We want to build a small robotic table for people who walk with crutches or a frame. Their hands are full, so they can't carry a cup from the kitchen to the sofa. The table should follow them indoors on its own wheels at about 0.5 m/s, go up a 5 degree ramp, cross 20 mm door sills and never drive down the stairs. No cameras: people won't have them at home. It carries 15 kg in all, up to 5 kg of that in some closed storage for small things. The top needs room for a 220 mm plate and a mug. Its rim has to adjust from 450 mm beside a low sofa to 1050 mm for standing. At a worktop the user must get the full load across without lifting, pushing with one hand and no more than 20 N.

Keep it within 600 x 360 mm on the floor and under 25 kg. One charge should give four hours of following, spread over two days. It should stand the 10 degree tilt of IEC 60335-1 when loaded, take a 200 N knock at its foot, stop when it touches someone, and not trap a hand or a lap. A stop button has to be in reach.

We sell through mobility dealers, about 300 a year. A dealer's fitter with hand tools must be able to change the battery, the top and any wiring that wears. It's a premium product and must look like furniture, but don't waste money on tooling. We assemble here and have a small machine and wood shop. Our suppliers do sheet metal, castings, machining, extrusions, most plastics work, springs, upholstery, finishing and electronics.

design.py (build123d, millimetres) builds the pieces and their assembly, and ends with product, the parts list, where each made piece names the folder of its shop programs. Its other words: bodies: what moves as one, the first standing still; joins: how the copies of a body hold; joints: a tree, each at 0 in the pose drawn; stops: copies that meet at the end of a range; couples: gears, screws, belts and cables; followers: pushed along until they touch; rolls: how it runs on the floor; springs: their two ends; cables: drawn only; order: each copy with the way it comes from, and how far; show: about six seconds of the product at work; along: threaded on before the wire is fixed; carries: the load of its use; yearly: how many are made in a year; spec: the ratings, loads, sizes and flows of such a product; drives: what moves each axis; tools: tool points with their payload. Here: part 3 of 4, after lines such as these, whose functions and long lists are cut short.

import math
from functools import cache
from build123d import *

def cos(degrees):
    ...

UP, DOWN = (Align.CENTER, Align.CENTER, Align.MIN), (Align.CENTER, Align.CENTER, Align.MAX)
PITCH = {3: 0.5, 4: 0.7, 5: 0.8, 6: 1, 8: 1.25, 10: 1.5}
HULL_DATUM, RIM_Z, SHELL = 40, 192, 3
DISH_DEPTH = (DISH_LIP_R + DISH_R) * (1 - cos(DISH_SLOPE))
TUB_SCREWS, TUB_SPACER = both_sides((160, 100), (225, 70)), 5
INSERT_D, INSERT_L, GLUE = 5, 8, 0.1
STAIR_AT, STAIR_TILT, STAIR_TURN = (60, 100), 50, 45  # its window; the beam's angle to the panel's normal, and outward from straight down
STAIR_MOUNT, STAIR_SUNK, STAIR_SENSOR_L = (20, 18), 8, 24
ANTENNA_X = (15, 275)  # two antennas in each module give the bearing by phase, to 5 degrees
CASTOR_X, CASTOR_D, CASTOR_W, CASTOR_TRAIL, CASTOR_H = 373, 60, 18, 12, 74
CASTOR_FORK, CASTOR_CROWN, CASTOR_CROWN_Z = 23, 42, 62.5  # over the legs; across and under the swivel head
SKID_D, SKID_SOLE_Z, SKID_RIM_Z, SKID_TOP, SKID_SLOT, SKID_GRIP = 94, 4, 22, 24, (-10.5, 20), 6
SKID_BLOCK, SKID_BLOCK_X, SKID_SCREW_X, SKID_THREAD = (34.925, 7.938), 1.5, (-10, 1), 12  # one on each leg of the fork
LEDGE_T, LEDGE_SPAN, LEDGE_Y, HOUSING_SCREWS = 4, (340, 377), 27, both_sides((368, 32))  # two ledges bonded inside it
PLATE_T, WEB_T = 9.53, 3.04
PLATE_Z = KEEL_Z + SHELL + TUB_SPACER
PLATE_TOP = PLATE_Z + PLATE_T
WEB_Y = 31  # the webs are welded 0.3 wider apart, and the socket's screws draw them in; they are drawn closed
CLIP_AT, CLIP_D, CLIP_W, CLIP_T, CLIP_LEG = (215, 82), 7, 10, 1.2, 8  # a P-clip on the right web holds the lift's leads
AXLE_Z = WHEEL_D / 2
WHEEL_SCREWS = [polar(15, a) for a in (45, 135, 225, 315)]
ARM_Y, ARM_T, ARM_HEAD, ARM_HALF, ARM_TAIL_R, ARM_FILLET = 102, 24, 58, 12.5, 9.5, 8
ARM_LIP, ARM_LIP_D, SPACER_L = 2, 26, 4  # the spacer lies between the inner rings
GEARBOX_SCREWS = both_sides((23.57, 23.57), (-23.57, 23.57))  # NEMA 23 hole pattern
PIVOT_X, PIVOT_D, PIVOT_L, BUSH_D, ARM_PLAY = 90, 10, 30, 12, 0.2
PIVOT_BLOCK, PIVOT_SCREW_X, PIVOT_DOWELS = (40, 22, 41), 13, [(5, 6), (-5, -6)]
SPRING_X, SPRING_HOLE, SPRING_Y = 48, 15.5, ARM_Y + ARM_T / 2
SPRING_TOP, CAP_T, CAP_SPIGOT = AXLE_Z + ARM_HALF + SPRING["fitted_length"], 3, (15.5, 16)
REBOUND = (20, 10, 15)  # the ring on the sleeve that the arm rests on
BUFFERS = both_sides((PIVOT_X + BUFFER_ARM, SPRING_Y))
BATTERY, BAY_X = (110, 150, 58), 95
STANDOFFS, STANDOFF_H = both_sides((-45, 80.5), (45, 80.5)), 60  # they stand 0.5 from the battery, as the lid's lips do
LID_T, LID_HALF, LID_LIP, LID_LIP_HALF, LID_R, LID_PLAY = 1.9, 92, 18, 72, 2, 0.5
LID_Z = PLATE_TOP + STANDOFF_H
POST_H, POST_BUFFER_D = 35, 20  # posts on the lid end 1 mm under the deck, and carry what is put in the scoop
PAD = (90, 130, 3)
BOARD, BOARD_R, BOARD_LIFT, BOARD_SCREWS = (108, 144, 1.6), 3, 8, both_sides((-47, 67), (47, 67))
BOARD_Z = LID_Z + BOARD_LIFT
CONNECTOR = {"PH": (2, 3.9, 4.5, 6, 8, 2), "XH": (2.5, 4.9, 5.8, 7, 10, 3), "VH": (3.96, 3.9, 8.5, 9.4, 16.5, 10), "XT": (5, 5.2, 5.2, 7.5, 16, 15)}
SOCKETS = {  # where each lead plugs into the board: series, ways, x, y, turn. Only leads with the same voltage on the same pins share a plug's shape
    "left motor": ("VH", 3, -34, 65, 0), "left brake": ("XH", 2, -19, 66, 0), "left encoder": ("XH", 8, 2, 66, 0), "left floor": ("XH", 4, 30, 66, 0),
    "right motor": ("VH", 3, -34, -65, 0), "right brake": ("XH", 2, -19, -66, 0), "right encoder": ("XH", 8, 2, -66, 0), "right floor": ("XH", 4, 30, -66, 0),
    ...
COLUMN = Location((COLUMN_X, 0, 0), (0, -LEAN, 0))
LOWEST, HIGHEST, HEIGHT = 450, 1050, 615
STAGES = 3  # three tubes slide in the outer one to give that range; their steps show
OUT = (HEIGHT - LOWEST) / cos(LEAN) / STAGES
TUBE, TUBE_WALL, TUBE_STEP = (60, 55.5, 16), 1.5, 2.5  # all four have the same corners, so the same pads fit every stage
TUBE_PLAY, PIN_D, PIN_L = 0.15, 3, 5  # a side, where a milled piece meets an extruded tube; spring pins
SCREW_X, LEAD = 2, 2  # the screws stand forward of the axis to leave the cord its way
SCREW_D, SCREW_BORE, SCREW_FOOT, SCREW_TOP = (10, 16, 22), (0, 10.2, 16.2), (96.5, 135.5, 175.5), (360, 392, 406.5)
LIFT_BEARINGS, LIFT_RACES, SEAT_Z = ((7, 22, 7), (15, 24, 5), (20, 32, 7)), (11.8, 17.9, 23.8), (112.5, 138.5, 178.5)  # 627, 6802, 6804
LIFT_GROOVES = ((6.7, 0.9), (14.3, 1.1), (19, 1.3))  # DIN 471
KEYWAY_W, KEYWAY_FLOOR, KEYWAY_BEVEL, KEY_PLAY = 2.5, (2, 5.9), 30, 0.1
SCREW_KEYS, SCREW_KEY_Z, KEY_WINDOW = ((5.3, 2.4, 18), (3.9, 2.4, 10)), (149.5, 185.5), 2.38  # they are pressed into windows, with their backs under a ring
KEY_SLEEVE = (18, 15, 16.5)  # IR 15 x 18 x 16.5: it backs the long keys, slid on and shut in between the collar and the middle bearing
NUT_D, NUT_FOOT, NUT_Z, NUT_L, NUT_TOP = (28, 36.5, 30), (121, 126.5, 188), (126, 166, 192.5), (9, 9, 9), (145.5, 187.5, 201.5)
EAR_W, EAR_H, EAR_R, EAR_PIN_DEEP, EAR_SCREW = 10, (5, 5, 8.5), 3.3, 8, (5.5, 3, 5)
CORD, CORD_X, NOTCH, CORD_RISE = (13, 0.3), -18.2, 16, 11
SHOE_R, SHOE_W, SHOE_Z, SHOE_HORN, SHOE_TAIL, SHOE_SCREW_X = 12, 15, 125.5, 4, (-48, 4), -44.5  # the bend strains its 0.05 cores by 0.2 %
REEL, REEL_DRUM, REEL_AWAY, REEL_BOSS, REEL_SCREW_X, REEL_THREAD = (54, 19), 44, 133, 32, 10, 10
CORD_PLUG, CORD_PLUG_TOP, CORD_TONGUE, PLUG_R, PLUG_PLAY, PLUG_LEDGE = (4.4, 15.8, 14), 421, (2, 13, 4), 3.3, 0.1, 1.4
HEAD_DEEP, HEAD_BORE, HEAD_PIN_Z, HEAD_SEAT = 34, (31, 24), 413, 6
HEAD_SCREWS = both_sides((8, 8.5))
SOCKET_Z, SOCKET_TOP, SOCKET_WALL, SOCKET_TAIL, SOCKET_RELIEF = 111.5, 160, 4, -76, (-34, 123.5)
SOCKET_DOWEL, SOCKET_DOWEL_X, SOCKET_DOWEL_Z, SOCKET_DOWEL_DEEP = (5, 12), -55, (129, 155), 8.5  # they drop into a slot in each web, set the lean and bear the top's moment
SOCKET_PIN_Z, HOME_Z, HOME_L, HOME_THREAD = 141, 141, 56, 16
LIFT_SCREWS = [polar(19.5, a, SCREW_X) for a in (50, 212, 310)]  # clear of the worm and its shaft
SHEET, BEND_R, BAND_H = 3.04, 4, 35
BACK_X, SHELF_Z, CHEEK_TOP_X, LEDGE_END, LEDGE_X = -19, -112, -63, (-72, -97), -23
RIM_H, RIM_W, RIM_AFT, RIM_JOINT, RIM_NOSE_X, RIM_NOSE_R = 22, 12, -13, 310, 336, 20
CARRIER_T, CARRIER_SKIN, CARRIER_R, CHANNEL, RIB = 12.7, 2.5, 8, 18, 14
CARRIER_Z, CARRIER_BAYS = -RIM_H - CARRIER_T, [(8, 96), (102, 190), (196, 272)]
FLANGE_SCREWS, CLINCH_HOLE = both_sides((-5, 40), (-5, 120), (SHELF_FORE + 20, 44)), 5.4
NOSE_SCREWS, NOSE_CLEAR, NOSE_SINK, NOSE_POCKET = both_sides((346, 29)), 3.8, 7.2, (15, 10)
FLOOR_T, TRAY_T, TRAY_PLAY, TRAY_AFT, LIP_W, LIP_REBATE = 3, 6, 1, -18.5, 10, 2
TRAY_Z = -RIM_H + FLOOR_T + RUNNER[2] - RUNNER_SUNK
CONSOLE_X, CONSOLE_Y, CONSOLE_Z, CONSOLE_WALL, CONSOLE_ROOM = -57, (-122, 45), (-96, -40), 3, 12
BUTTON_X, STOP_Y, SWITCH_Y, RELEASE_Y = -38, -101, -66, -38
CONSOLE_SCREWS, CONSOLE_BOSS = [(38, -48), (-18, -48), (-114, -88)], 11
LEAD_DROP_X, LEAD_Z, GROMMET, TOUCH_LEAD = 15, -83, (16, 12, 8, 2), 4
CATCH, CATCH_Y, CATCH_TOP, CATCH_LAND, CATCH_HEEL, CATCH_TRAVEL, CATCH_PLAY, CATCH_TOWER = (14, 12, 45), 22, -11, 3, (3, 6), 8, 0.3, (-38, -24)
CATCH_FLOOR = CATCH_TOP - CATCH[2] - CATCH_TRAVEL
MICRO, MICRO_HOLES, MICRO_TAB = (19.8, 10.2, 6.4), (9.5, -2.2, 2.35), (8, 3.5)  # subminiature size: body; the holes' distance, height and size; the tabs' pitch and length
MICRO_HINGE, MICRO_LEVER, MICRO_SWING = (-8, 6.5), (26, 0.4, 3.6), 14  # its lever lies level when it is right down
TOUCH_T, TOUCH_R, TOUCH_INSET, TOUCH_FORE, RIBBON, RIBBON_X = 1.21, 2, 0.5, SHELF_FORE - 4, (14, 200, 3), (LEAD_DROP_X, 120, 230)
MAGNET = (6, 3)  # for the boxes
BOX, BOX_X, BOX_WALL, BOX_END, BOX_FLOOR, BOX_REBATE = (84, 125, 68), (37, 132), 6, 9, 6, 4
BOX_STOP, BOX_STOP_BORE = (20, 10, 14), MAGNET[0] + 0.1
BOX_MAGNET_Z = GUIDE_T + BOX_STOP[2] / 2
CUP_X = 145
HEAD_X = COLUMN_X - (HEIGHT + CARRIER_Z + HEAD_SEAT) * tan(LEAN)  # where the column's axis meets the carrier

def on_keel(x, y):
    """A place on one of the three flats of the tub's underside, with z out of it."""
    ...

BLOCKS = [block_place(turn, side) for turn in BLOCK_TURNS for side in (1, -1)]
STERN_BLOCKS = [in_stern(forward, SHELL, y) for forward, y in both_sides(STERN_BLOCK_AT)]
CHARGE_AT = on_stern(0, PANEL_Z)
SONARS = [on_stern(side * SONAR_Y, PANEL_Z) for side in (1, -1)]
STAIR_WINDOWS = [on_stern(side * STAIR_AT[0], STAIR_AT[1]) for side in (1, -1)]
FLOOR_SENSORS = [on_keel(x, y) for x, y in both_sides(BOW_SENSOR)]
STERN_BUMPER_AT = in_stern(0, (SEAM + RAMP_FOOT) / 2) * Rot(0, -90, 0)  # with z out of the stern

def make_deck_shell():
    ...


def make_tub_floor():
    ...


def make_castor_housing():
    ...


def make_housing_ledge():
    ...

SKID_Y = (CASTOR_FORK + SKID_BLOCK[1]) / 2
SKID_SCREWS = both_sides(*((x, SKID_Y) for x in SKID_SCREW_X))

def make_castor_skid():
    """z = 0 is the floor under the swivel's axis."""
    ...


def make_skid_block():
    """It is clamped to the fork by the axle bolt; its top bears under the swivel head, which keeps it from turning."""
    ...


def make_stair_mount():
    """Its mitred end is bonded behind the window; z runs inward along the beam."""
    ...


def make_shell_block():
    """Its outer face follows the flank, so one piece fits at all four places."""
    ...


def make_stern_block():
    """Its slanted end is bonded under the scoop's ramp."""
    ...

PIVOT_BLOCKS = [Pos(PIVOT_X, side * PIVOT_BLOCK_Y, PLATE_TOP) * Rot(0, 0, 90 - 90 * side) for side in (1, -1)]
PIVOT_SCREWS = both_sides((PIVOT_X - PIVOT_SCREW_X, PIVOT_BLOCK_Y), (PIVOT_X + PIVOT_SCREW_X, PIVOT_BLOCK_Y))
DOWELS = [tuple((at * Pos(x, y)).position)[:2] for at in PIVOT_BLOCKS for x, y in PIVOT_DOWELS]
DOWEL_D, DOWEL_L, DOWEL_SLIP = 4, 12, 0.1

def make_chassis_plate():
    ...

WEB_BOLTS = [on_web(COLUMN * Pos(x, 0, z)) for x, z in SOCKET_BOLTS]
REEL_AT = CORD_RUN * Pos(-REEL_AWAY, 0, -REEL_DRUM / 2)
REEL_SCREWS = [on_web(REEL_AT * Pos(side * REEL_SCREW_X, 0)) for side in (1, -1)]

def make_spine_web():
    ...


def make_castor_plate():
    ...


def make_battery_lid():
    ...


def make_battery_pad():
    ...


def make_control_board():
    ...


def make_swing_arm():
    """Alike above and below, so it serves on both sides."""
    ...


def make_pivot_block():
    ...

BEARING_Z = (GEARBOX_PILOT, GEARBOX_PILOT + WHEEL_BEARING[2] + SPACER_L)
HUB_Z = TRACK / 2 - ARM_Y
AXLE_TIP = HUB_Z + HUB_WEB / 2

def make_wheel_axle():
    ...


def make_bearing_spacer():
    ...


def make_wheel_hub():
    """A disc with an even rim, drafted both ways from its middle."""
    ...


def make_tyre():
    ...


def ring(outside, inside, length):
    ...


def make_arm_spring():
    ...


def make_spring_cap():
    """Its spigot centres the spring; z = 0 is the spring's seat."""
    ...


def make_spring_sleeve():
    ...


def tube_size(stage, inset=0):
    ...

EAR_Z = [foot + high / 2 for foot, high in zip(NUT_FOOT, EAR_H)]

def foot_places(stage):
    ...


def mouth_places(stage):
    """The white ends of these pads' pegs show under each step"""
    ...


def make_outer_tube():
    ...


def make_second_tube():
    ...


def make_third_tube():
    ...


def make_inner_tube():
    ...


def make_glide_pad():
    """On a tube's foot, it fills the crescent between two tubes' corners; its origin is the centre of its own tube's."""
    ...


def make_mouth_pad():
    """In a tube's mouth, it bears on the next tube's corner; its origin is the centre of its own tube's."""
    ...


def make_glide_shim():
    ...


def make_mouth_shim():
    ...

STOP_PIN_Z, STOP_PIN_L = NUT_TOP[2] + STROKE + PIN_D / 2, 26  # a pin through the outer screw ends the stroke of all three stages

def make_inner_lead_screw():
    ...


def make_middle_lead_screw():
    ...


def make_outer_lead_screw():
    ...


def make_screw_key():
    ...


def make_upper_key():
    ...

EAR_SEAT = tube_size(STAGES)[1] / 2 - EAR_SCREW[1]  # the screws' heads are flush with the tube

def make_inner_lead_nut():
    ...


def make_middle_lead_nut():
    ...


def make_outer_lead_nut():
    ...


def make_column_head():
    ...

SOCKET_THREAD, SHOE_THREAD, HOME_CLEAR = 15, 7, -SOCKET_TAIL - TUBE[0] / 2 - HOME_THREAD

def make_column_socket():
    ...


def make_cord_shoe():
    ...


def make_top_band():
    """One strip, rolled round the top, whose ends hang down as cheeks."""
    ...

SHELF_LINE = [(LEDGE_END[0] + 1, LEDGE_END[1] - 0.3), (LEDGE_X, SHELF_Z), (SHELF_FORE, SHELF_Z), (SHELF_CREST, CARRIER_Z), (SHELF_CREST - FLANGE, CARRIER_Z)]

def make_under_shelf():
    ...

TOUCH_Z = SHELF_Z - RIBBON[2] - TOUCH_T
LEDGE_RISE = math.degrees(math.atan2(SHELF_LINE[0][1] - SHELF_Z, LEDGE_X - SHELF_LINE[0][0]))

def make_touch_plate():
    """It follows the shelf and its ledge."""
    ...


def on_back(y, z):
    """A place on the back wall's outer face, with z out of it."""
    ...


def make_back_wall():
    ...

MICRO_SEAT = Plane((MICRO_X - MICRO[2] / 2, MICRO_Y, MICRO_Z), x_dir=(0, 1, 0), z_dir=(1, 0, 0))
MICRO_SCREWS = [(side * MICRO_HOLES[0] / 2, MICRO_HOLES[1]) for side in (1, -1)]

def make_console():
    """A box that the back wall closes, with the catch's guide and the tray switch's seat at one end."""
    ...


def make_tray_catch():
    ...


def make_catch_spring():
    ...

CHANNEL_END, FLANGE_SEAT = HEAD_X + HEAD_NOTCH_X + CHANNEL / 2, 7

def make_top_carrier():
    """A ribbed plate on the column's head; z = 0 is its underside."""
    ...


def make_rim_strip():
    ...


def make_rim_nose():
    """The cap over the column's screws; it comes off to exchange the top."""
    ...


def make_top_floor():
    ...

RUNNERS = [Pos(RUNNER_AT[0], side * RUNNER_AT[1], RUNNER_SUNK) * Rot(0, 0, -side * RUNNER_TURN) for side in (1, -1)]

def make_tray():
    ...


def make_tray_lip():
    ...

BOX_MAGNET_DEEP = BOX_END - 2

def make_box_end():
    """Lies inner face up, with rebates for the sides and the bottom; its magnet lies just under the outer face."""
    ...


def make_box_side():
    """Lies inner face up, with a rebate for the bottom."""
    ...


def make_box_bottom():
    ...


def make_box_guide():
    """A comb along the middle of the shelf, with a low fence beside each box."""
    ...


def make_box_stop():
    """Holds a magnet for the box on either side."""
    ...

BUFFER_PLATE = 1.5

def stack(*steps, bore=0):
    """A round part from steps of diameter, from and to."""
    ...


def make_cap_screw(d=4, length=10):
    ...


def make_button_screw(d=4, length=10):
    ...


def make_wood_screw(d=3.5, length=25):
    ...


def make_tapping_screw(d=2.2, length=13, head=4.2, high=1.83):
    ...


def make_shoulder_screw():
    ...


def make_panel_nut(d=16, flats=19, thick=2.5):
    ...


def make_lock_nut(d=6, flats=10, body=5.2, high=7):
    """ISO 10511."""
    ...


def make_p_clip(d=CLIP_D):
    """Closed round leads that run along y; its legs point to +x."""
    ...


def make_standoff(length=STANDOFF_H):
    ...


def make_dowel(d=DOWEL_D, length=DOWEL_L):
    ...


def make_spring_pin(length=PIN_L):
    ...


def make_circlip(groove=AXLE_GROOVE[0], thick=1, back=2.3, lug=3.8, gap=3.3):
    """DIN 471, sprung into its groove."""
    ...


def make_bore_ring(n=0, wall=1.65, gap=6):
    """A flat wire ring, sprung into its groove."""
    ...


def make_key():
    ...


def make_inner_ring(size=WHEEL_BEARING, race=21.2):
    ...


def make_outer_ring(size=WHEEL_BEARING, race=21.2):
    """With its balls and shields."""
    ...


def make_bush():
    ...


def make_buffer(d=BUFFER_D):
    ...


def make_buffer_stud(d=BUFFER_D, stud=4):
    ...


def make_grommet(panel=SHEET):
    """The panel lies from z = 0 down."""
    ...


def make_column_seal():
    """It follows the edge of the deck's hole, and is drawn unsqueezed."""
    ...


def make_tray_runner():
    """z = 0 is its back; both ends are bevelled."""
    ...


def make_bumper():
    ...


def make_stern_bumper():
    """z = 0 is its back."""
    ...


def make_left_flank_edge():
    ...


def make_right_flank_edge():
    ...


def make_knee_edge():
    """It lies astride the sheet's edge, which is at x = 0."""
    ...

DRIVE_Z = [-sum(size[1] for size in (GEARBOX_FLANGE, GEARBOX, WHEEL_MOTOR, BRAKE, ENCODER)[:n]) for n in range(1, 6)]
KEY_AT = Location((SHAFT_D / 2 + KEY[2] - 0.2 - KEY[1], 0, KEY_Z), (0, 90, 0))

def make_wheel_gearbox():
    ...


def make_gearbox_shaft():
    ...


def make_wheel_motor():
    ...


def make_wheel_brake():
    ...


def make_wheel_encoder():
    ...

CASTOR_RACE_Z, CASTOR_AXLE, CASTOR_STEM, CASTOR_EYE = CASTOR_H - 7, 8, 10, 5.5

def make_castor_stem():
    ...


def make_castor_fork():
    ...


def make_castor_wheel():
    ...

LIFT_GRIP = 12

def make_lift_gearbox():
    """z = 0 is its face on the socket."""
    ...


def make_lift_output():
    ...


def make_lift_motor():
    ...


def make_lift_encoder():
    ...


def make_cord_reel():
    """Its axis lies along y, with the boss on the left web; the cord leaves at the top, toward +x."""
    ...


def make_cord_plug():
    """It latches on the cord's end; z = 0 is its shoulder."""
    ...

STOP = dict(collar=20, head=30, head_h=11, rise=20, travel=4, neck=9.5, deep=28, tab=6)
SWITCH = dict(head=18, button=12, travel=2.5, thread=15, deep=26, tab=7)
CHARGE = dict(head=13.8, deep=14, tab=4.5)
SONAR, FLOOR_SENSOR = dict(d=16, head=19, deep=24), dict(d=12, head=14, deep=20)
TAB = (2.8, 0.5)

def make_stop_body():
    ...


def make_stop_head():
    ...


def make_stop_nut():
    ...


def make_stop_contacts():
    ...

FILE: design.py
def make_switch_body():
    with BuildPart() as body:
        add(stack((14, -SWITCH["deep"], -SWITCH["thread"]), (16, -SWITCH["thread"], 0), (SWITCH["head"], 0, 2)))
        chamfer(body.edges().sort_by(Axis.Z)[-1], 0.8)
        add(stack((SWITCH["button"] + 0.2, -0.5 - SWITCH["travel"], 2)), mode=Mode.SUBTRACT)
        with Locations((0, 0, -SWITCH["deep"])), GridLocations(4, 0, 3, 1):
            Box(*TAB[::-1], SWITCH["tab"], align=DOWN)
    return body.part


def make_switch_button():
    return stack((SWITCH["button"], -0.5, 2.3))


def make_tray_switch_body():
    """One side lies on z = 0; x runs toward the lever's end."""
    with BuildPart() as body:
        with BuildSketch() as side:
            Rectangle(*MICRO[:2])
            fillet(side.vertices(), 0.5)
            with Locations((MICRO_HINGE[0], MICRO[1] / 2)):
                Rectangle(2.8, 2.8, align=(Align.CENTER, Align.MIN))
            with Locations(*MICRO_SCREWS):
                Circle(MICRO_HOLES[2] / 2, mode=Mode.SUBTRACT)
        extrude(amount=MICRO[2])
        with Locations((*MICRO_HINGE, MICRO[2] / 2)):  # between the ears that hold the lever's pin
            Box(2.8, 2.8, MICRO_LEVER[2] + 0.2, mode=Mode.SUBTRACT)
            Cylinder(0.65, MICRO[2] - 1, mode=Mode.SUBTRACT)
        with Locations((0, -MICRO[1] / 2, MICRO[2] / 2)), GridLocations(MICRO_TAB[0], 0, 3, 1):
            Box(TAB[1], MICRO_TAB[1], TAB[0], align=(Align.CENTER, Align.MAX, Align.CENTER))
    return body.part


def make_tray_switch_lever():
    with BuildPart() as lever:
        with Locations(Location((*MICRO_HINGE, MICRO[2] / 2), MICRO_SWING)):
            Cylinder(0.6, MICRO[2] - 1.2)
            Box(*MICRO_LEVER, align=(Align.MIN, Align.CENTER, Align.CENTER))
    return lever.part


def make_charge_socket():
    with BuildPart() as socket:
        add(stack((12, -CHARGE["deep"], 0), (CHARGE["head"], 0, 2)))
        add(stack((6.3, -8, 2), bore=2.45), mode=Mode.SUBTRACT)
        with Locations((0, 0, -CHARGE["deep"])), GridLocations(0, 4, 1, 3):
            Box(*TAB, CHARGE["tab"], align=DOWN)
    return socket.part


def make_charge_cap():
    """Its strap isn't drawn."""
    with BuildPart() as cap:
        add(stack((CHARGE["head"] + 2, 2, 4), (6.3, -2, 2)))
        add(stack((3, -2, 2)), mode=Mode.SUBTRACT)
    return cap.part


def make_barrel_sensor(d=16, head=19, deep=24):
    with BuildPart() as sensor:
        add(stack((d, -deep, 0), (head, 0, 2)))
        chamfer(sensor.edges().sort_by(Axis.Z)[-1], 0.8)
        add(stack((d - 3, 1.5, 2)), mode=Mode.SUBTRACT)
    return sensor.part


def rounded_block(size, r):
    with BuildPart() as block:
        Box(*size, align=UP)
        fillet(block.edges().filter_by(Axis.Z), r)
    return block.part


ANTENNA, EDGE_SENSOR, TRANSMITTER = (26, 44, 5), (16, CHANNEL - 2 * GLUE, 9), (36, 60, 13)
TOP_SOCKET, TOP_BOARD = (4.2, 15, 5.5), (16, CHANNEL - 2 * GLUE, 1.6)
STOP_RECEIVER = (32, 20, 10)  # in the middle of the control board


def make_battery():
    return rounded_block(BATTERY, 4)


def make_antenna():
    with BuildPart() as module:
        Box(*ANTENNA[:2], 1.6, align=DOWN)
        with Locations((4, 0)):
            Box(ANTENNA[0] - 8, ANTENNA[1] - 3, ANTENNA[2], align=DOWN)
    return module.part


def make_edge_sensor():
    with BuildPart() as sensor:
        Box(*EDGE_SENSOR, align=(Align.MIN, Align.CENTER, Align.MIN))
        with Locations(Location((0, 0, EDGE_SENSOR[2] / 2), (0, 90, 0))), GridLocations(0, 5, 1, 2):
            Cylinder(1.8, 1, mode=Mode.SUBTRACT)
    return sensor.part


def make_top_socket():
    """A socket under its small board; it meets the cord's plug as the top is set on the column. z = 0 is the plug's shoulder."""
    with BuildPart() as socket:
        Box(*TOP_SOCKET, align=UP)
        with Locations((TOP_SOCKET[0] / 2, 0, TOP_SOCKET[2])):
            Box(*TOP_BOARD, align=(Align.MAX, Align.CENTER, Align.MIN))
        Box(*(size + 0.2 for size in CORD_TONGUE), align=UP, mode=Mode.SUBTRACT)
    return socket.part


def make_connector(series="XH", ways=4):
    """A keyed header with its plug seated."""
    pitch, ends, wide, header, high, _ = CONNECTOR[series]
    long = (ways - 1) * pitch + ends
    with BuildPart() as connector:
        Box(long, wide, header, align=UP)
        Box(long - 1.6, wide - 1.6, high, align=UP)
        with Locations((0, -wide / 2 + 0.8)), GridLocations(long - 4, 0, 2, 1):
            Box(0.8, 1.6, high, align=UP)
    return connector.part


def make_transmitter():
    with BuildPart() as case:
        add(rounded_block(TRANSMITTER, 10))
        fillet(case.edges().group_by(Axis.Z)[-1], 3)
        with Locations((0, 10, TRANSMITTER[2])):  # direction pad
            Box(22, 7, 1.5, align=UP)
            Box(7, 22, 1.5, align=UP)
        with Locations((0, -16, TRANSMITTER[2])):  # stop key
            Cylinder(7, 1.5, align=UP)
    return case.part


SAUCER_T = 4


def make_saucer():
    with BuildPart() as saucer:
        with BuildSketch(Plane.XZ):
            with BuildLine():
                Polyline((60, 11), (60, 13), (57, 13))
                RadiusArc((57, 13), (22, SAUCER_T), 90)
                Polyline((22, SAUCER_T), (0, SAUCER_T), (0, 0), (26, 0))
                RadiusArc((26, 0), (60, 11), -90)
            make_face()
        revolve(axis=Axis.Z)
    return saucer.part


def make_cup():
    with BuildPart() as cup:
        with Locations(Location((32, 0, 30), (90, 0, 0))):
            Torus(11, 2.5)
        with BuildSketch(Plane.XZ) as outside:
            Polygon((0, 0), (31, 0), (32, 48), (0, 48), align=None)
            fillet(outside.vertices().group_by(Axis.Y)[0].sort_by(Axis.X)[-1], 13)
        revolve(axis=Axis.Z)
        with BuildSketch(Plane.XZ) as inside:
            Polygon((0, 4), (28.5, 4), (29.5, 48), (0, 48), align=None)
            fillet(inside.vertices().group_by(Axis.Y)[0].sort_by(Axis.X)[-1], 11)
        revolve(axis=Axis.Z, mode=Mode.SUBTRACT)
    return cup.part


# ---------------------------------------------------------------- places
SIDES = (1, -1)  # left, right
FLIP, UPRIGHT = Rot(180, 0, 0), Rot(90, 0, 0)
ARMS = [Location((0, side * ARM_Y, AXLE_Z), (-90 * side, 0, 0)) for side in SIDES]
MOTORS = [arm * Rot(0, 0, 90 + 90 * side) for arm, side in zip(ARMS, SIDES)]
SPRINGS = [Pos(SPRING_X, side * SPRING_Y) for side in SIDES]
BAY, BOARD_TOP = Pos(BAY_X, 0), BOARD_Z + BOARD[2]
POSTS = [BAY * Pos(x, y, LID_Z + LID_T) * Rot(0, 0, 90) for x, y in STANDOFFS]
CASTOR = Pos(CASTOR_X, 0)
SKID_FACES = [CASTOR * Location((CASTOR_TRAIL, side * (CASTOR_FORK / 2 + SKID_BLOCK[1]), CASTOR_D / 2), (-90 * side, 0, 0)) for side in SIDES]
CLIP_HOLE = Location((CLIP_AT[0], -WEB_Y, CLIP_AT[1]), (-90, 0, 0)) * Rot(0, 0, 90)
CLIP, CLIP_GRIP = CLIP_HOLE * Pos(-CLIP_D / 2 - CLIP_LEG, 0), 2 * CLIP_T + 0.2
STAGE = [COLUMN * Pos(0, 0, n * OUT) for n in range(STAGES + 1)]
SPINDLE = [stage * Pos(SCREW_X, 0) for stage in STAGE]
LIFT = SPINDLE[0] * Pos(0, 0, SOCKET_Z)
SEATS = [SPINDLE[n] * Pos(0, 0, z) for n, z in enumerate(SEAT_Z)]
FOOT_PADS, MOUTH_PADS = ([STAGE[n] * at for n in range(STAGES + 1) for at in places(n)] for places in (foot_places, mouth_places))
KEYS = [[SPINDLE[n + 1] * Rot(0, 0, turn) * Pos(floor + KEY_PLAY, 0, SCREW_KEY_Z[n]) for turn in (0, 180)] for n, floor in enumerate(KEYWAY_FLOOR)]
PLUG_AT = STAGE[STAGES] * Pos(CORD_X, 0, CORD_PLUG_TOP)
HOME = COLUMN * Location((-tube_size(1)[0] / 2 - 1, 0, HOME_Z), (0, 90, 0))
RIM = Pos(0, 0, HEIGHT)
CARRIER, TRAY = RIM * Pos(0, 0, CARRIER_Z), RIM * Pos(0, 0, TRAY_Z)
STOP_AT, SWITCH_AT, RELEASE_AT = (RIM * Pos(BUTTON_X, y, CONSOLE_Z[1]) for y in (STOP_Y, SWITCH_Y, RELEASE_Y))
CONSOLE_FIXINGS = [RIM * on_back(y, z) for y, z in CONSOLE_SCREWS]
CATCH_SEAT = RIM * Pos(BACK_X - CATCH_PLAY - CATCH[0] / 2, CATCH_Y, CATCH_FLOOR)
TRAY_SWITCH = RIM * MICRO_SEAT.location
RIBBONS = [RIM * Pos(x, 0, TOUCH_Z + TOUCH_T) for x in RIBBON_X]
KNEE_AT = RIM * Location((SHELF_LINE[0][0], 0, SHELF_LINE[0][1]), (0, LEDGE_RISE, 0)) * Pos(0, 0, SHEET / 2)
SHELF = RIM * Pos(0, 0, SHELF_Z + SHEET)
BOXES = [SHELF * Pos(x, side * (BOX_STOP[1] + BOX[1]) / 2) * Rot(0, 0, 90 - 90 * side) for x in BOX_X for side in SIDES]
BOX_ENDS = [box * Rot(0, 0, turn) * Pos(0, BOX[1] / 2) * UPRIGHT for box in BOXES for turn in (0, 180)]
ANTENNA_Z = RIM_Z - DISH_DEPTH - SHELL - GLUE
ANTENNA_AT = [Pos(x, 0, ANTENNA_Z) * Rot(0, 0, 180 * (x > BAY_X)) for x in ANTENNA_X]
STAIR_MOUNTS = [at * Pos(0, 0, -SHELL / 2) * Rot(0, 0, side * (180 - STAIR_TURN)) * Rot(0, STAIR_TILT, 0) * FLIP * Pos(0, 0, SHELL / 2 / cos(STAIR_TILT))
                for at, side in zip(STAIR_WINDOWS, SIDES)]
BEHIND = Pos(0, 0, -SHELL) * FLIP


def sockets(series, ways):
    return [BAY * Pos(x, y, BOARD_TOP) * Rot(0, 0, turn) for s, w, x, y, turn in SOCKETS.values() if (s, w) == (series, ways)]


def across(place, z, half):
    """Two places on either side of the column, with z outward."""
    return [place * Location((0, side * half, z), (-90 * side, 0, 0)) for side in SIDES]


def each(places, piece):
    return [place * piece for place in places]


if __name__ == "__main__":
    assembly = Compound(children=[
        Pos(0, 0, PLATE_Z) * make_chassis_plate(),  # Chassis plate-1
        *each([Pos(0, side * (WEB_Y + WEB_T / 2) + WEB_T / 2) * UPRIGHT for side in SIDES], make_spine_web()),  # Spine web
        Pos(0, 0, CASTOR_H) * make_castor_plate(),  # Castor plate-1
        CASTOR * make_castor_stem(),  # Castor stem-1
        CASTOR * make_castor_fork(),  # Castor fork-1
        CASTOR * Pos(CASTOR_TRAIL, 0, CASTOR_D / 2) * UPRIGHT * make_castor_wheel(),  # Castor wheel-1
        *each([CASTOR * Pos(0, side * SKID_Y) for side in SIDES], make_skid_block()),  # Skid block
        SKID_FACES[0] * make_button_screw(6, 50),  # Castor bolt-1
        SKID_FACES[1] * make_lock_nut(),  # Castor nut-1

        CASTOR * make_castor_skid(),  # Castor skid-1
        *each([CASTOR * Pos(x, y, SKID_TOP - SKID_GRIP) * FLIP for x, y in SKID_SCREWS], make_button_screw(4, 16)),  # Skid screw
        CLIP * make_p_clip(),  # Right clip-1
        CLIP_HOLE * Pos(0, 0, -WEB_T) * FLIP * make_cap_screw(4, 14),  # Clip screw-1
        CLIP_HOLE * Pos(0, 0, CLIP_GRIP) * ring(9, 4.3, 0.8),  # Clip washer-1
        CLIP_HOLE * Pos(0, 0, CLIP_GRIP + 0.8) * make_lock_nut(4, 7, 3.2, 5),  # Clip nut-1

        *each(PIVOT_BLOCKS, make_pivot_block()),  # Pivot block
        *each([Pos(x, y, PLATE_TOP - DOWEL_L / 2) for x, y in DOWELS], make_dowel()),  # Dowel
        *each([Pos(x, y, PLATE_TOP + PIVOT_BLOCK[2]) for x, y in PIVOT_SCREWS], make_cap_screw(6, 50)),  # Block screw
        *each([arm * Pos(PIVOT_X, 0, ARM_T + 1 - PIVOT_L) for arm in ARMS], make_shoulder_screw()),  # Pivot screw
        *each([arm * Pos(PIVOT_X, 0) * end for arm in ARMS for end in (FLIP, Pos(0, 0, ARM_T))], make_bush()),  # Pivot bush
        *each(ARMS, make_swing_arm()),  # Swing arm
        *each([arm * Pos(0, 0, z) for arm in ARMS for z in BEARING_Z], make_outer_ring()),  # Wheel bearing outer
        *each([arm * Pos(0, 0, z) for arm in ARMS for z in BEARING_Z], make_inner_ring()),  # Wheel bearing inner
        *each([arm * Pos(0, 0, BEARING_Z[1] - SPACER_L) for arm in ARMS], make_bearing_spacer()),  # Bearing spacer
        *each(ARMS, make_wheel_axle()),  # Wheel axle
        *each([arm * Pos(0, 0, BEARING_Z[0] - 1) for arm in ARMS], make_circlip()),  # Axle circlip
        *each([arm * Pos(0, 0, HUB_Z) for arm in ARMS], make_wheel_hub()),  # Wheel hub
        *each([arm * Pos(0, 0, HUB_Z) for arm in ARMS], make_tyre()),  # Tyre
        *each([arm * Pos(x, y, AXLE_TIP) for arm in ARMS for x, y in WHEEL_SCREWS], make_button_screw(4, 10)),  # Wheel screw
        *each(MOTORS, make_wheel_gearbox()),  # Wheel gearbox
        *each(MOTORS, make_wheel_motor()),  # Wheel motor
        *each(MOTORS, make_wheel_brake()),  # Wheel brake
        *each(MOTORS, make_wheel_encoder()),  # Wheel encoder
        *each(ARMS, make_gearbox_shaft()),  # Gearbox shaft
        *each([arm * KEY_AT for arm in ARMS], make_key()),  # Key
        *each([arm * Pos(x, y, DRIVE_Z[0]) * FLIP for arm in ARMS for x, y in GEARBOX_SCREWS], make_cap_screw(4, 14)),  # Gearbox screw
        *each([Pos(x, y, PLATE_TOP) for x, y in BUFFERS], make_buffer_stud()),  # Bump stop stud
        *each([Pos(x, y, PLATE_TOP + BUFFER_PLATE) for x, y in BUFFERS], make_buffer()),  # Bump stop rubber
        *each([at * Pos(0, 0, AXLE_Z + ARM_HALF) for at in SPRINGS], make_arm_spring()),  # Arm spring
        *each([at * Pos(0, 0, PLATE_TOP) for at in SPRINGS], make_spring_sleeve()),  # Spring sleeve
        *each([at * Pos(0, 0, PLATE_TOP) for at in SPRINGS], ring(*REBOUND)),  # Rebound ring
        *each([at * Pos(0, 0, SPRING_TOP) for at in SPRINGS], make_spring_cap()),  # Spring cap
        *each([at * Pos(0, 0, SPRING_TOP + CAP_T) for at in SPRINGS], make_cap_screw(6, 90)),  # Spring screw

        BAY * Pos(0, 0, PLATE_TOP) * make_battery(),  # Battery-1
        *each([BAY * Pos(x, y, PLATE_TOP) * Rot(0, 0, 90) for x, y in STANDOFFS], make_standoff()),  # Lid standoff
        BAY * Pos(0, 0, LID_Z - PAD[2]) * make_battery_pad(),  # Battery pad-1
        BAY * Pos(0, 0, LID_Z) * make_battery_lid(),  # Battery lid-1
        *each(POSTS, make_standoff(POST_H)),  # Deck post
        *each([at * Pos(0, 0, POST_H) for at in POSTS], make_buffer_stud(POST_BUFFER_D, 6)),  # Deck buffer stud
        *each([at * Pos(0, 0, POST_H + BUFFER_PLATE) for at in POSTS], make_buffer(POST_BUFFER_D)),  # Deck buffer rubber
        *each([BAY * Pos(x, y, LID_Z) for x, y in BOARD_SCREWS], ring(4.2, 3, BOARD_LIFT)),  # Board standoff
        BAY * Pos(0, 0, BOARD_Z) * make_control_board(),  # Control board-1
        BAY * Pos(0, 0, BOARD_TOP) * rounded_block(STOP_RECEIVER, 1),  # Stop receiver-1
        *each([BAY * Pos(x, y, BOARD_TOP) for x, y in BOARD_SCREWS], make_button_screw(3, 6)),  # Board screw
        *each(sockets("PH", 2), make_connector("PH", 2)),  # Connector PH2
        *each(sockets("PH", 4), make_connector("PH", 4)),  # Connector PH4
        *each(sockets("XH", 2), make_connector("XH", 2)),  # Connector XH2
        *each(sockets("XH", 3), make_connector("XH", 3)),  # Connector XH3
        *each(sockets("XH", 4), make_connector("XH", 4)),  # Connector XH4
        *each(sockets("XH", 8), make_connector("XH", 8)),  # Connector XH8
        *each(sockets("XH", 12), make_connector("XH", 12)),  # Connector XH12
        *each(sockets("XT", 2), make_connector("XT", 2)),  # Connector XT2
        *each(sockets("VH", 2), make_connector("VH", 2)),  # Connector VH2
        *each(sockets("VH", 3), make_connector("VH", 3)),  # Connector VH3

        COLUMN * make_column_socket(),  # Column socket-1
        *each([Location((x, side * (WEB_Y + WEB_T), z), (-90 * side, 0, 0)) for x, z in WEB_BOLTS for side in SIDES], make_button_screw(6, 16)),  # Socket screw
        *each([at for z in SOCKET_DOWEL_Z for at in across(COLUMN * Pos(SOCKET_DOWEL_X, 0), z, WEB_Y - SOCKET_DOWEL_DEEP)], make_dowel(*SOCKET_DOWEL)),  # Socket dowel
        COLUMN * Pos(0, SHOE_W / 2) * UPRIGHT * make_cord_shoe(),  # Cord shoe-1
        COLUMN * Pos(SHOE_SCREW_X, 0, SOCKET_RELIEF[1] - SHOE_TAIL[1]) * FLIP * make_button_screw(3, 10),  # Shoe screw-1
        REEL_AT * make_cord_reel(),  # Cord reel-1
        *each([Location((x, WEB_Y + WEB_T, z), (-90, 0, 0)) for x, z in REEL_SCREWS], make_button_screw(4, 10)),  # Reel screw
        PLUG_AT * make_cord_plug(),  # Cord plug-1
        SEATS[0] * make_outer_ring(LIFT_BEARINGS[0], LIFT_RACES[0]),  # Lift bearing outer-1
        SEATS[0] * make_inner_ring(LIFT_BEARINGS[0], LIFT_RACES[0]),  # Lift bearing inner-1
        SEATS[0] * Pos(0, 0, -0.8) * make_circlip(LIFT_GROOVES[0][0], 0.8, 1.4, 3.1, 1.6),  # Lift circlip-1
        SEATS[1] * make_outer_ring(LIFT_BEARINGS[1], LIFT_RACES[1]),  # Middle bearing outer-1
        SEATS[1] * make_inner_ring(LIFT_BEARINGS[1], LIFT_RACES[1]),  # Middle bearing inner-1
        SEATS[1] * Pos(0, 0, -1) * make_circlip(LIFT_GROOVES[1][0], 1, 2.2, 3.6, 3.3),  # Middle circlip-1
        SEATS[1] * Pos(0, 0, LIFT_BEARINGS[1][2]) * make_bore_ring(0, 1.65, 6),  # Middle retaining ring-1
        SEATS[2] * make_outer_ring(LIFT_BEARINGS[2], LIFT_RACES[2]),  # Upper bearing outer-1
        SEATS[2] * make_inner_ring(LIFT_BEARINGS[2], LIFT_RACES[2]),  # Upper bearing inner-1
        SEATS[2] * Pos(0, 0, -1.2) * make_circlip(LIFT_GROOVES[2][0], 1.2, 2.6, 4, 3.6),  # Upper circlip-1
        SPINDLE[2] * Pos(0, STOP_PIN_L / 2, STOP_PIN_Z) * UPRIGHT * make_dowel(PIN_D, STOP_PIN_L),  # Stop pin-1
        SEATS[2] * Pos(0, 0, LIFT_BEARINGS[2][2]) * make_bore_ring(1, 2.2, 7),  # Upper retaining ring-1
        LIFT * make_lift_gearbox(),  # Lift gearbox-1
        LIFT * make_lift_motor(),  # Lift motor-1
        LIFT * make_lift_encoder(),  # Lift encoder-1
        LIFT * make_lift_output(),  # Lift worm wheel-1
        *each([COLUMN * Pos(x, y, SOCKET_Z - LIFT_GRIP) * FLIP for x, y in LIFT_SCREWS], make_cap_screw(3, 20)),  # Lift motor screw
        HOME * stack((8, -HOME_L, 0)),  # Home sensor-1
        COLUMN * Location((SOCKET_TAIL, 0, HOME_Z), (0, -90, 0)) * make_panel_nut(8, 13, 4),  # Home nut-1
        SPINDLE[0] * make_inner_lead_screw(),  # Inner lead screw-1
        SPINDLE[1] * make_middle_lead_screw(),  # Middle lead screw-1
        SPINDLE[2] * make_outer_lead_screw(),  # Outer lead screw-1
        *each(KEYS[0], make_screw_key()),  # Screw key
        *each(KEYS[1], make_upper_key()),  # Upper key
        SEATS[1] * Pos(0, 0, LIFT_BEARINGS[1][2]) * ring(*KEY_SLEEVE),  # Key sleeve-1
        SPINDLE[1] * make_inner_lead_nut(),  # Inner lead nut-1
        SPINDLE[2] * make_middle_lead_nut(),  # Middle lead nut-1
        SPINDLE[3] * make_outer_lead_nut(),  # Outer lead nut-1
        *each([at for n in (1, 2) for at in across(SPINDLE[n], EAR_Z[n - 1], tube_size(n)[1] / 2 - 0.1)], make_spring_pin()),  # Ear pin
        *each(across(SPINDLE[3], EAR_Z[2], EAR_SEAT), make_cap_screw(3, EAR_SCREW[2])),  # Ear screw
        STAGE[0] * make_outer_tube(),  # Outer tube-1
        STAGE[1] * make_second_tube(),  # Second tube-1
        STAGE[2] * make_third_tube(),  # Third tube-1
        STAGE[3] * make_inner_tube(),  # Inner tube-1
        STAGE[3] * make_column_head(),  # Column head-1
        *each(across(SPINDLE[0], SOCKET_PIN_Z, WEB_Y - 0.1) + across(SPINDLE[3], HEAD_PIN_Z, tube_size(3)[1] / 2 - 0.1), make_spring_pin()),  # Short pin
        *each(FOOT_PADS, make_glide_pad()),  # Glide pad
        *each(FOOT_PADS, make_glide_shim()),  # Glide shim
        *each(MOUTH_PADS, make_mouth_pad()),  # Mouth pad
        *each(MOUTH_PADS, make_mouth_shim()),  # Mouth shim

        Pos() * make_deck_shell(),  # Deck shell-1
        Pos() * make_tub_floor(),  # Tub floor-1
        Pos() * make_castor_housing(),  # Castor housing-1
        Pos() * make_bumper(),  # Bumper-1
        STERN_BUMPER_AT * make_stern_bumper(),  # Stern bumper-1
        Pos() * make_left_flank_edge(),  # Left flank edge-1
        Pos() * make_right_flank_edge(),  # Right flank edge-1
        Pos() * make_column_seal(),  # Column seal-1
        *each([Pos(0, 0, CASTOR_H - LEDGE_T), Pos(0, 0, CASTOR_H) * FLIP], make_housing_ledge()),  # Housing ledge
        *each(BLOCKS, make_shell_block()),  # Shell block
        *each(STERN_BLOCKS, make_stern_block()),  # Stern block
        *each([at * FLIP for at in BLOCKS + STERN_BLOCKS + CONSOLE_FIXINGS], stack((INSERT_D, -INSERT_L, 0), bore=4)),  # Insert
        *each([at * Pos(0, 0, -PLATE_T) * FLIP for at in BLOCKS], make_button_screw(4, 16)),  # Deck screw
        *each([at * BEHIND for at in STERN_BLOCKS], make_button_screw(4, 10)),  # Stern screw
        *each([Pos(x, y, PLATE_Z - TUB_SPACER) for x, y in TUB_SCREWS], ring(8, 4.3, TUB_SPACER)),  # Tub spacer
        *each([on_keel(x, y) for x, y in TUB_SCREWS], make_button_screw(4, 16)),  # Tub screw
        *each([Pos(x, y, CASTOR_H - LEDGE_T) * FLIP for x, y in HOUSING_SCREWS], make_button_screw(4, 12)),  # Housing screw
        CHARGE_AT * make_charge_socket(),  # Charge socket-1
        CHARGE_AT * make_charge_cap(),  # Charge cap-1
        *each(SONARS, make_barrel_sensor(**SONAR)),  # Sonar
        *each(FLOOR_SENSORS, make_barrel_sensor(**FLOOR_SENSOR)),  # Floor sensor
        *each(STAIR_MOUNTS, make_stair_mount()),  # Stair mount
        *each(STAIR_MOUNTS, stack((12, STAIR_SUNK, STAIR_SUNK + STAIR_SENSOR_L))),  # Stair sensor
        *each([at * BEHIND for at in (*SONARS, SWITCH_AT, RELEASE_AT)], make_panel_nut(16, 19, 2.5)),  # Panel nut M16
        *each([at * BEHIND for at in (CHARGE_AT, *FLOOR_SENSORS)] + [at * Pos(0, 0, STAIR_MOUNT[1]) for at in STAIR_MOUNTS], make_panel_nut(12, 14, 2)),  # Panel nut M12
        *each(ANTENNA_AT, make_antenna()),  # Radio module

        CARRIER * make_top_carrier(),  # Top carrier-1
        *each([CARRIER * Pos(HEAD_X + x, y, CARRIER_T) for x, y in HEAD_SCREWS], make_cap_screw(8, 20)),  # Head screw
        RIM * make_top_band(),  # Top band-1
        RIM * make_under_shelf(),  # Under shelf-1
        RIM * make_back_wall(),  # Back wall-1
        *each([CARRIER * Pos(x, y, FLANGE_SEAT) for x, y in FLANGE_SCREWS], make_cap_screw(4, 12)),  # Flange screw
        *each([CARRIER * Pos(x, y, -SHEET) * FLIP for x, y in FLANGE_SCREWS], stack((CLINCH_HOLE, -0.9, 0), (7.9, 0, 2), bore=4)),  # Flange nut
        CARRIER * Pos(BACK_X, 0, CARRIER_SKIN) * make_edge_sensor(),  # Edge sensor-1
        PLUG_AT * make_top_socket(),  # Top socket-1
        *each([CARRIER * Pos(LEAD_DROP_X, 0) * FLIP, RIM * on_back(0, LEAD_Z)], make_grommet()),  # Grommet
        RIM * make_console(),  # Console-1
        *each([at * Pos(0, 0, -SHEET) * FLIP for at in CONSOLE_FIXINGS], make_button_screw(4, 10)),  # Console screw
        STOP_AT * make_stop_body(),  # Stop button body-1
        STOP_AT * make_stop_head(),  # Stop button head-1
        STOP_AT * Pos(0, 0, 2 - CONSOLE_WALL) * make_stop_nut(),  # Stop button nut-1
        STOP_AT * make_stop_contacts(),  # Stop button contacts-1
        SWITCH_AT * make_switch_body(),  # Main switch body-1
        SWITCH_AT * make_switch_button(),  # Main switch button-1
        RELEASE_AT * make_switch_body(),  # Brake release body-1
        RELEASE_AT * make_switch_button(),  # Brake release button-1
        CATCH_SEAT * Pos(CATCH[0] / 2, CATCH[1] / 2, CATCH_TRAVEL) * UPRIGHT * make_tray_catch(),  # Tray catch-1
        CATCH_SEAT * make_catch_spring(),  # Catch spring-1
        TRAY_SWITCH * make_tray_switch_body(),  # Tray switch body-1
        TRAY_SWITCH * make_tray_switch_lever(),  # Tray switch lever-1
        *each([TRAY_SWITCH * Pos(x, y, MICRO[2]) for x, y in MICRO_SCREWS], make_tapping_screw()),  # Switch screw
        *each(RIBBONS, rounded_block(RIBBON, 1)),  # Ribbon switch
        RIM * make_touch_plate(),  # Touch plate-1
        KNEE_AT * make_knee_edge(),  # Knee edge-1
        RIM * Pos(0, 0, -RIM_H) * make_top_floor(),  # Top floor-1
        *each([RIM * Pos(0, 0, -RIM_H), RIM * FLIP], make_rim_strip()),  # Rim strip
        RIM * Pos(0, 0, -RIM_H) * make_rim_nose(),  # Rim nose-1
        *each([CARRIER * Pos(x, y) * FLIP for x, y in NOSE_SCREWS], make_wood_screw()),  # Nose screw
        TRAY * make_tray(),  # Tray-1
        TRAY * Pos(TRAY_AFT + LIP_W / 2, 0, TRAY_T - LIP_REBATE) * make_tray_lip(),  # Tray lip-1
        *each([TRAY * at for at in RUNNERS], make_tray_runner()),  # Tray runner
        SHELF * make_box_guide(),  # Box guide-1
        *each([SHELF * Pos(x, 0, BOX_MAGNET_Z) for x in BOX_X], make_box_stop()),  # Box stop
        *each([box * Pos(0, -BOX[1] / 2, BOX_MAGNET_Z) * UPRIGHT for box in BOXES], stack((MAGNET[0], 0, MAGNET[1]))),  # Guide magnet
        *each(BOXES, make_box_bottom()),  # Box bottom
        *each([box * Rot(0, 0, turn) * Pos(0, BOX[0] / 2) * UPRIGHT for box in BOXES for turn in (90, 270)], make_box_side()),  # Box side
        *each(BOX_ENDS, make_box_end()),  # Box end
        *each([end * Pos(0, BOX_MAGNET_Z, BOX_END - BOX_MAGNET_DEEP) for end in BOX_ENDS], stack((MAGNET[0], 0, MAGNET[1]))),  # Box magnet
        BOXES[1] * Pos(0, 20, BOX_FLOOR) * make_transmitter(),  # Transmitter-1
        TRAY * Pos(CUP_X, 0, TRAY_T) * make_saucer(),  # Saucer-1
        TRAY * Pos(CUP_X, 0, TRAY_T + SAUCER_T) * make_cup(),  # Cup-1
    ])


# ---------------------------------------------------------------- product
def made(name, material, finish, **more):
    return {name: {"folder": name.lower().replace(" ", "_"), "material": material, "finish": finish, **more}}


def bought(name, sold_as, material=None, finish=None, grams=None, **more):
    facts = {"bought": sold_as, "material": material, "finish": finish, "grams": grams, **more}
    return {name: {key: value for key, value in facts.items() if value is not None}}


def thread(male, d, start, end, pitch=None):
    start, end = ([0, 0, p] if isinstance(p, (int, float)) else list(p) for p in (start, end))
    return {"male": male, "d": d, "pitch": pitch or PITCH[d], "from": start, "to": end}


def all_of(name, count, first=1):
    return [f"{name}-{n}" for n in range(first, first + count)]


def share(n, *kinds):
    """The copies that belong to the n-th of several like groups; a kind is a name, or a name and how many each group has."""
    kinds = [(kind, 1) if isinstance(kind, str) else kind for kind in kinds]
    return [copy for name, count in kinds for copy in all_of(name, count, (n - 1) * count + 1)]


def joined(how, holder, copies):
    return [[copy, holder, how] for copy in copies]


def put(copies, way=None, travel=40, **more):
    step = {"put": [copies] if isinstance(copies, str) else copies, **more}
    return {**step, "from": list(way), "travel": travel} if way else step


def group(name, *steps):
    return {"group": name, "steps": list(steps)}


def where(place, x=0, y=0, z=0):
    return [round(v, 2) for v in (place * Pos(x, y, z)).position]


def way(place, x=0, y=0, z=1):
    return [round(v, 5) for v in ((place * Pos(x, y, z)).position - place.position).normalized()]


ABOVE, BELOW, FORE, AFT, LEFT, RIGHT = (0, 0, 1), (0, 0, -1), (1, 0, 0), (-1, 0, 0), (0, 1, 0), (0, -1, 0)
UP_COLUMN, DOWN_COLUMN = way(COLUMN), way(COLUMN, z=-1)
HANDS = [(1, "left", 1), (2, "right", -1)]
WHITE, WHITE_PAINT, WOOD, ACETAL, BRONZE = "white plastic", "white paint", "#d6933a bamboo", "acetal (POM)", "phosphor bronze"
STEEL, ALUMINIUM, SHEET_ALUMINIUM = "mild steel S235", "aluminium 6061-T6", "aluminium 5052-H32"
WHEEL_DRIVE = "brushless planetary gear motor 24 V 50 W, 26:1, 115 rpm, 3 N m, 57 mm flange, with 24 V 0.1 N m spring brake and 256-line encoder"
LIFT_DRIVE = "worm gear motor 24 V 100 W at 10% duty, 5.2 A, two-start worm 27:1, 200 rpm, 2.9 N m, hollow output with two flats, with Hall encoder"
CASTOR_UNIT = "swivel castor 60 x 18, M10 x 10 stem, M6 axle hole, double ball race, soft rubber tread, 40 kg"
STOP_UNIT = "emergency stop button 16 mm, low 30 mm head, twist release, 2 NC"
SWITCH_UNIT, RELEASE_UNIT = (f"panel push button 16 mm, {action}, flush, 3 A" for action in ("latching", "momentary"))
TRAY_UNIT = "subminiature lever microswitch 20 x 10 x 6.4, lever 26, 0.15 N, break contact 3 A 30 V"
BUFFER_UNIT = "polyurethane bump stop 15 x 15, 90 Shore A, stud M4 x 10, 600 N"
DECK_BUFFER = "rubber bump stop 20 x 15, stud M6 x 10, 170 N"
SIZES, PLUGS = ("Inner", "Middle", "Outer"), sorted({socket[:2] for socket in SOCKETS.values()})
SCREW_THREADS = [(z - LEAD, top) for z, top in zip(NUT_Z, SCREW_TOP)]

# Screws, studs and the castor's stem that have no lock nut carry a locking patch, which isn't drawn
# A warning not to lean on the table is lasered into the upper face of both rim strips once they are glued in; it isn't drawn either
PIECES = {
    **made("Deck shell", "ABS", WHITE), **made("Tub floor", "ABS", WHITE), **made("Castor housing", "ABS", WHITE),
    **made("Shell block", "ABS", WHITE), **made("Stern block", "ABS", WHITE), **made("Housing ledge", "ABS", WHITE), **made("Console", "ABS", WHITE),
    **made("Stair mount", "ABS", WHITE, threads=[thread(False, 12, 0, STAIR_MOUNT[1], 1)]),
    **made("Castor skid", ACETAL, "black plastic"), **made("Skid block", ALUMINIUM, "black anodised aluminium"),
    **made("Chassis plate", STEEL, "dark grey paint"), **made("Spine web", STEEL, "dark grey paint"), **made("Castor plate", STEEL, "dark grey paint"),
    **made("Battery lid", SHEET_ALUMINIUM, "aluminium"), **made("Battery pad", "foam", "black foam"), **made("Control board", "FR4", "green plastic"),
    **made("Swing arm", ALUMINIUM, "aluminium"), **made("Pivot block", ALUMINIUM, "aluminium"), **made("Bearing spacer", ALUMINIUM, "aluminium"),
    **made("Wheel axle", "steel C45", "blackened steel"), **made("Wheel hub", "PA6-GF30", WHITE), **made("Tyre", "TPU", "#dcdcdc rubber"),
    **made("Arm spring", "spring steel", "spring steel"), **made("Spring sleeve", "stainless steel 304", "stainless steel"), **made("Spring cap", ALUMINIUM, "aluminium"),
    **made("Column socket", ALUMINIUM, "aluminium", threads=[thread(False, 8, (SOCKET_TAIL + HOME_CLEAR, 0, HOME_Z), (-TUBE[0] / 2, 0, HOME_Z), 1)]), **made("Column head", ALUMINIUM, "aluminium"),
    **made("Outer tube", ALUMINIUM, WHITE_PAINT), **made("Second tube", ALUMINIUM, WHITE_PAINT), **made("Third tube", ALUMINIUM, WHITE_PAINT), **made("Inner tube", ALUMINIUM, WHITE_PAINT),
    **made("Glide pad", ACETAL, WHITE), **made("Mouth pad", ACETAL, WHITE), **made("Glide shim", "PET", WHITE), **made("Mouth shim", "PET", WHITE),
    **made("Screw key", BRONZE, "bronze"), **made("Upper key", BRONZE, "bronze"), **made("Cord shoe", ACETAL, WHITE),
    **{name: piece for n, size in enumerate(SIZES) for name, piece in (
        made(f"{size} lead screw", "steel C45", "bright steel", threads=[thread(True, SCREW_D[n], *SCREW_THREADS[n], LEAD)])
        | made(f"{size} lead nut", BRONZE, "bronze", threads=[thread(False, SCREW_D[n], NUT_Z[n], NUT_Z[n] + NUT_L[n], LEAD)])).items()},
    **made("Top carrier", ALUMINIUM, WHITE_PAINT), **made("Top band", SHEET_ALUMINIUM, WHITE_PAINT),
    **made("Under shelf", SHEET_ALUMINIUM, WHITE_PAINT), **made("Back wall", SHEET_ALUMINIUM, WHITE_PAINT), **made("Touch plate", SHEET_ALUMINIUM, WHITE_PAINT),
    **made("Tray catch", ACETAL, WHITE), **made("Catch spring", "stainless steel 304", "stainless steel"),
    **made("Top floor", "ABS", WHITE), **made("Box guide", "ABS", WHITE), **made("Box stop", "ABS", WHITE),
    **made("Rim strip", "bamboo", WOOD), **made("Rim nose", "bamboo", WOOD), **made("Tray", "plywood", WOOD), **made("Tray lip", "bamboo", WOOD),
    **made("Box end", "bamboo", WOOD), **made("Box side", "bamboo", WOOD), **made("Box bottom", "plywood", WOOD),

    **bought("Wheel gearbox", WHEEL_DRIVE, "steel", "bright steel", 520), **bought("Wheel motor", WHEEL_DRIVE, "steel", "black paint", 260),
    **bought("Wheel brake", WHEEL_DRIVE, "steel", "zinc steel", 190), **bought("Wheel encoder", WHEEL_DRIVE, "PC", "black plastic", 20),
    **bought("Gearbox shaft", WHEEL_DRIVE, "steel C45", "bright steel", 22),
    **bought("Lift gearbox", LIFT_DRIVE, "zinc", "zinc steel", 190), **bought("Lift motor", LIFT_DRIVE, "steel", "black paint", 390),
    **bought("Lift encoder", LIFT_DRIVE, "PC", "black plastic", 10), **bought("Lift worm wheel", LIFT_DRIVE, "phosphor bronze", "bronze", 28),
    **bought("Castor stem", CASTOR_UNIT, "steel", "zinc steel", 35, threads=[thread(True, 10, CASTOR_H, CASTOR_H + CASTOR_STEM)]),
    **bought("Castor fork", CASTOR_UNIT, "steel", "black paint", 70), **bought("Castor wheel", CASTOR_UNIT, "PP", "dark grey rubber", 50),
    **bought("Battery", "LiFePO4 battery pack 25.6 V 8 Ah with protection board, balancer and thermistor, 20 A", "PVC", "blue plastic", 1900),

    **bought("Stop button body", STOP_UNIT, "PA6", "black plastic", 5, threads=[thread(True, 16, -STOP["neck"], -0.5, 1)]),
    **bought("Stop button head", STOP_UNIT, "PA6", "red plastic", 6), **bought("Stop button contacts", STOP_UNIT, "PA6", "grey plastic", 5),
    **bought("Stop button nut", STOP_UNIT, "PA6", "grey plastic", 1.5, threads=[thread(False, 16, -5.9, -2, 1)]),
    **{name: piece for what, unit in (("Main switch", SWITCH_UNIT), ("Brake release", RELEASE_UNIT)) for name, piece in (
        bought(f"{what} body", unit, "stainless steel 304", "stainless steel", 13.7, threads=[thread(True, 16, 0, -SWITCH["thread"], 1)])
        | bought(f"{what} button", unit, "stainless steel 304", "stainless steel", 2.3)).items()},
    **bought("Tray switch body", TRAY_UNIT, "PBT-GF30", "black plastic", 1.6), **bought("Tray switch lever", TRAY_UNIT, "stainless steel 304", "stainless steel", 0.3),
    **bought("Charge socket", "DC barrel socket, panel 5.5 x 2.5, M12, 30 V 5 A, IP67, with gasket", "PA6", "black plastic", 2.6, threads=[thread(True, 12, 0, -CHARGE["deep"], 1)]),
    **bought("Charge cap", "sealing cap for a 5.5 mm barrel socket, with strap", "silicone", "white rubber", 0.6),
    **bought("Stair sensor", "optical distance sensor M12 x 1, IP67, 5 V 20 mA, 500 mm, output 0 to 3 V", "PBT-GF30", WHITE, 6, threads=[thread(True, 12, STAIR_SUNK, STAIR_SUNK + STAIR_SENSOR_L, 1)]),
    **bought("Bumper", "self-adhesive contact edge 10 x 9, hollow, 5 N, 6 of overtravel, with end resistor, cut to length", "TPE", "white rubber", 20),
    **bought("Stern bumper", "self-adhesive contact edge 8 x 9, hollow, 5 N, 6 of overtravel, with end resistor, cut to length", "TPE", "white rubber", 15),
    **{name: piece for hand in ("Left", "Right") for name, piece in bought(
        f"{hand} flank edge", "self-adhesive contact edge 8 x 9, hollow, 5 N, 6 of overtravel, with end resistor, cut to length", "TPE", "white rubber", 24).items()},
    **bought("Knee edge", "self-adhesive contact edge for a 3 mm panel's edge, 5 N, cut to length", "TPE", "white rubber", 14),
    **bought("Ribbon switch", "ribbon switch 14 x 3 x 200, adhesive on both faces, 10 N, 30 V 1 A", "PVC", WHITE, 10),
    **bought("Tray runner", "PTFE slideway strip 10 x 2, back etched for bonding, cut to length", "PTFE", WHITE, 13.7),
    **bought("Column seal", "self-adhesive closed-cell EPDM sponge strip 6 x 4.5, cut to length", "foam", "white foam", 1),
    **bought("Cord reel", "spring reel with 1.2 m of high-flex flat cord 13 x 0.3, 12 cores of 1 A, stiffened bare end, draws out 0.7 m at 3 N, no slip ring", "PC-ABS", "black plastic", 70,
             threads=[thread(False, 4, (side * REEL_SCREW_X, WEB_Y, 0), (side * REEL_SCREW_X, WEB_Y - REEL_THREAD, 0)) for side in SIDES]),
    **bought("Cord plug", "keyed plug for a flat cord, with latch and strain relief, 12 ways, 1 A", "PA6", "black plastic", 1.5),
    **bought("Sonar", "ultrasonic distance sensor M16 x 1, 5 V 15 mA, 2 m", "PBT-GF30", WHITE, 12, threads=[thread(True, 16, 0, -SONAR["deep"], 1)]),
    **bought("Floor sensor", "optical distance sensor M12 x 1, 5 V 20 mA, 300 mm, output 0 to 3 V", "PBT-GF30", WHITE, 6, threads=[thread(True, 12, 0, -FLOOR_SENSOR["deep"], 1)]),
    **bought("Home sensor", "inductive proximity sensor M8 x 1, 5 to 30 V, flush, 2 mm on all metals", "brass", "nickel", 16, threads=[thread(True, 8, 0, -HOME_L, 1)]),
    **bought("Edge sensor", "time-of-flight distance sensor module 5 V 20 mA", "PC", "black plastic", 2),
    **bought("Top socket", "keyed blind-mating socket on an adaptor board, 12 ways, 1 A", "PA6", "natural white nylon", 1.5),
    **bought("Radio module", "ultra-wideband module with two antennas, range and angle of arrival by phase, 5 V 120 mA, UART", "FR4", "green plastic", 7),
    **bought("Transmitter", "ultra-wideband pocket tag with direction pad and cell, and a coded 2.4 GHz sender that its stop key interrupts", "ABS", "grey plastic", 25),
    **bought("Stop receiver", "2.4 GHz receiver for the tag's coded signal, 5 V 20 mA, with two relay contacts 30 V 1 A that open 0.3 s after the signal ends", "PBT-GF30", "black plastic", 8),
    **{name: piece for series, ways in PLUGS for name, piece in bought(
        f"Connector {series}{ways}", f"{'XT30' if series == 'XT' else 'JST ' + series} header and plug, {ways} ways, {CONNECTOR[series][5]} A", "PA6", "natural white nylon", round(0.3 * ways, 1)).items()},

    **bought("Wheel bearing inner", "BEARING 6903"), **bought("Wheel bearing outer", "BEARING 6903"),
    **{name: piece for which, size in (("Lift", 627), ("Middle", 6802), ("Upper", 6804)) for part in ("inner", "outer")
       for name, piece in bought(f"{which} bearing {part}", f"BEARING {size}").items()},
    **bought("Pivot bush", "flanged plain bush 10 x 12 x 10, flange 18, plastic", "filled pa6 with solid lubricant", "dark grey plastic", 0.71),
    **bought("Pivot screw", "shoulder screw 10 x 30, M8, ISO 7379, 12.9", "alloy steel 12.9", "blackened steel", 32.7, threads=[thread(True, 8, -2.8, -13)]),
    **bought("Axle circlip", "shaft circlip DIN 471 17 x 1, groove 16.2 x 1.1", "spring steel", "blackened spring steel", 0.83, flexible=True),
    **bought("Lift circlip", "shaft circlip DIN 471 7 x 0.8, groove 6.7 x 0.9", "spring steel", "blackened spring steel", 0.2, flexible=True),
    **bought("Middle circlip", "shaft circlip DIN 471 15 x 1, groove 14.3 x 1.1", "spring steel", "blackened spring steel", 0.72, flexible=True),
    **bought("Upper circlip", "shaft circlip DIN 471 20 x 1.2, groove 19 x 1.3", "spring steel", "blackened spring steel", 1.31, flexible=True),
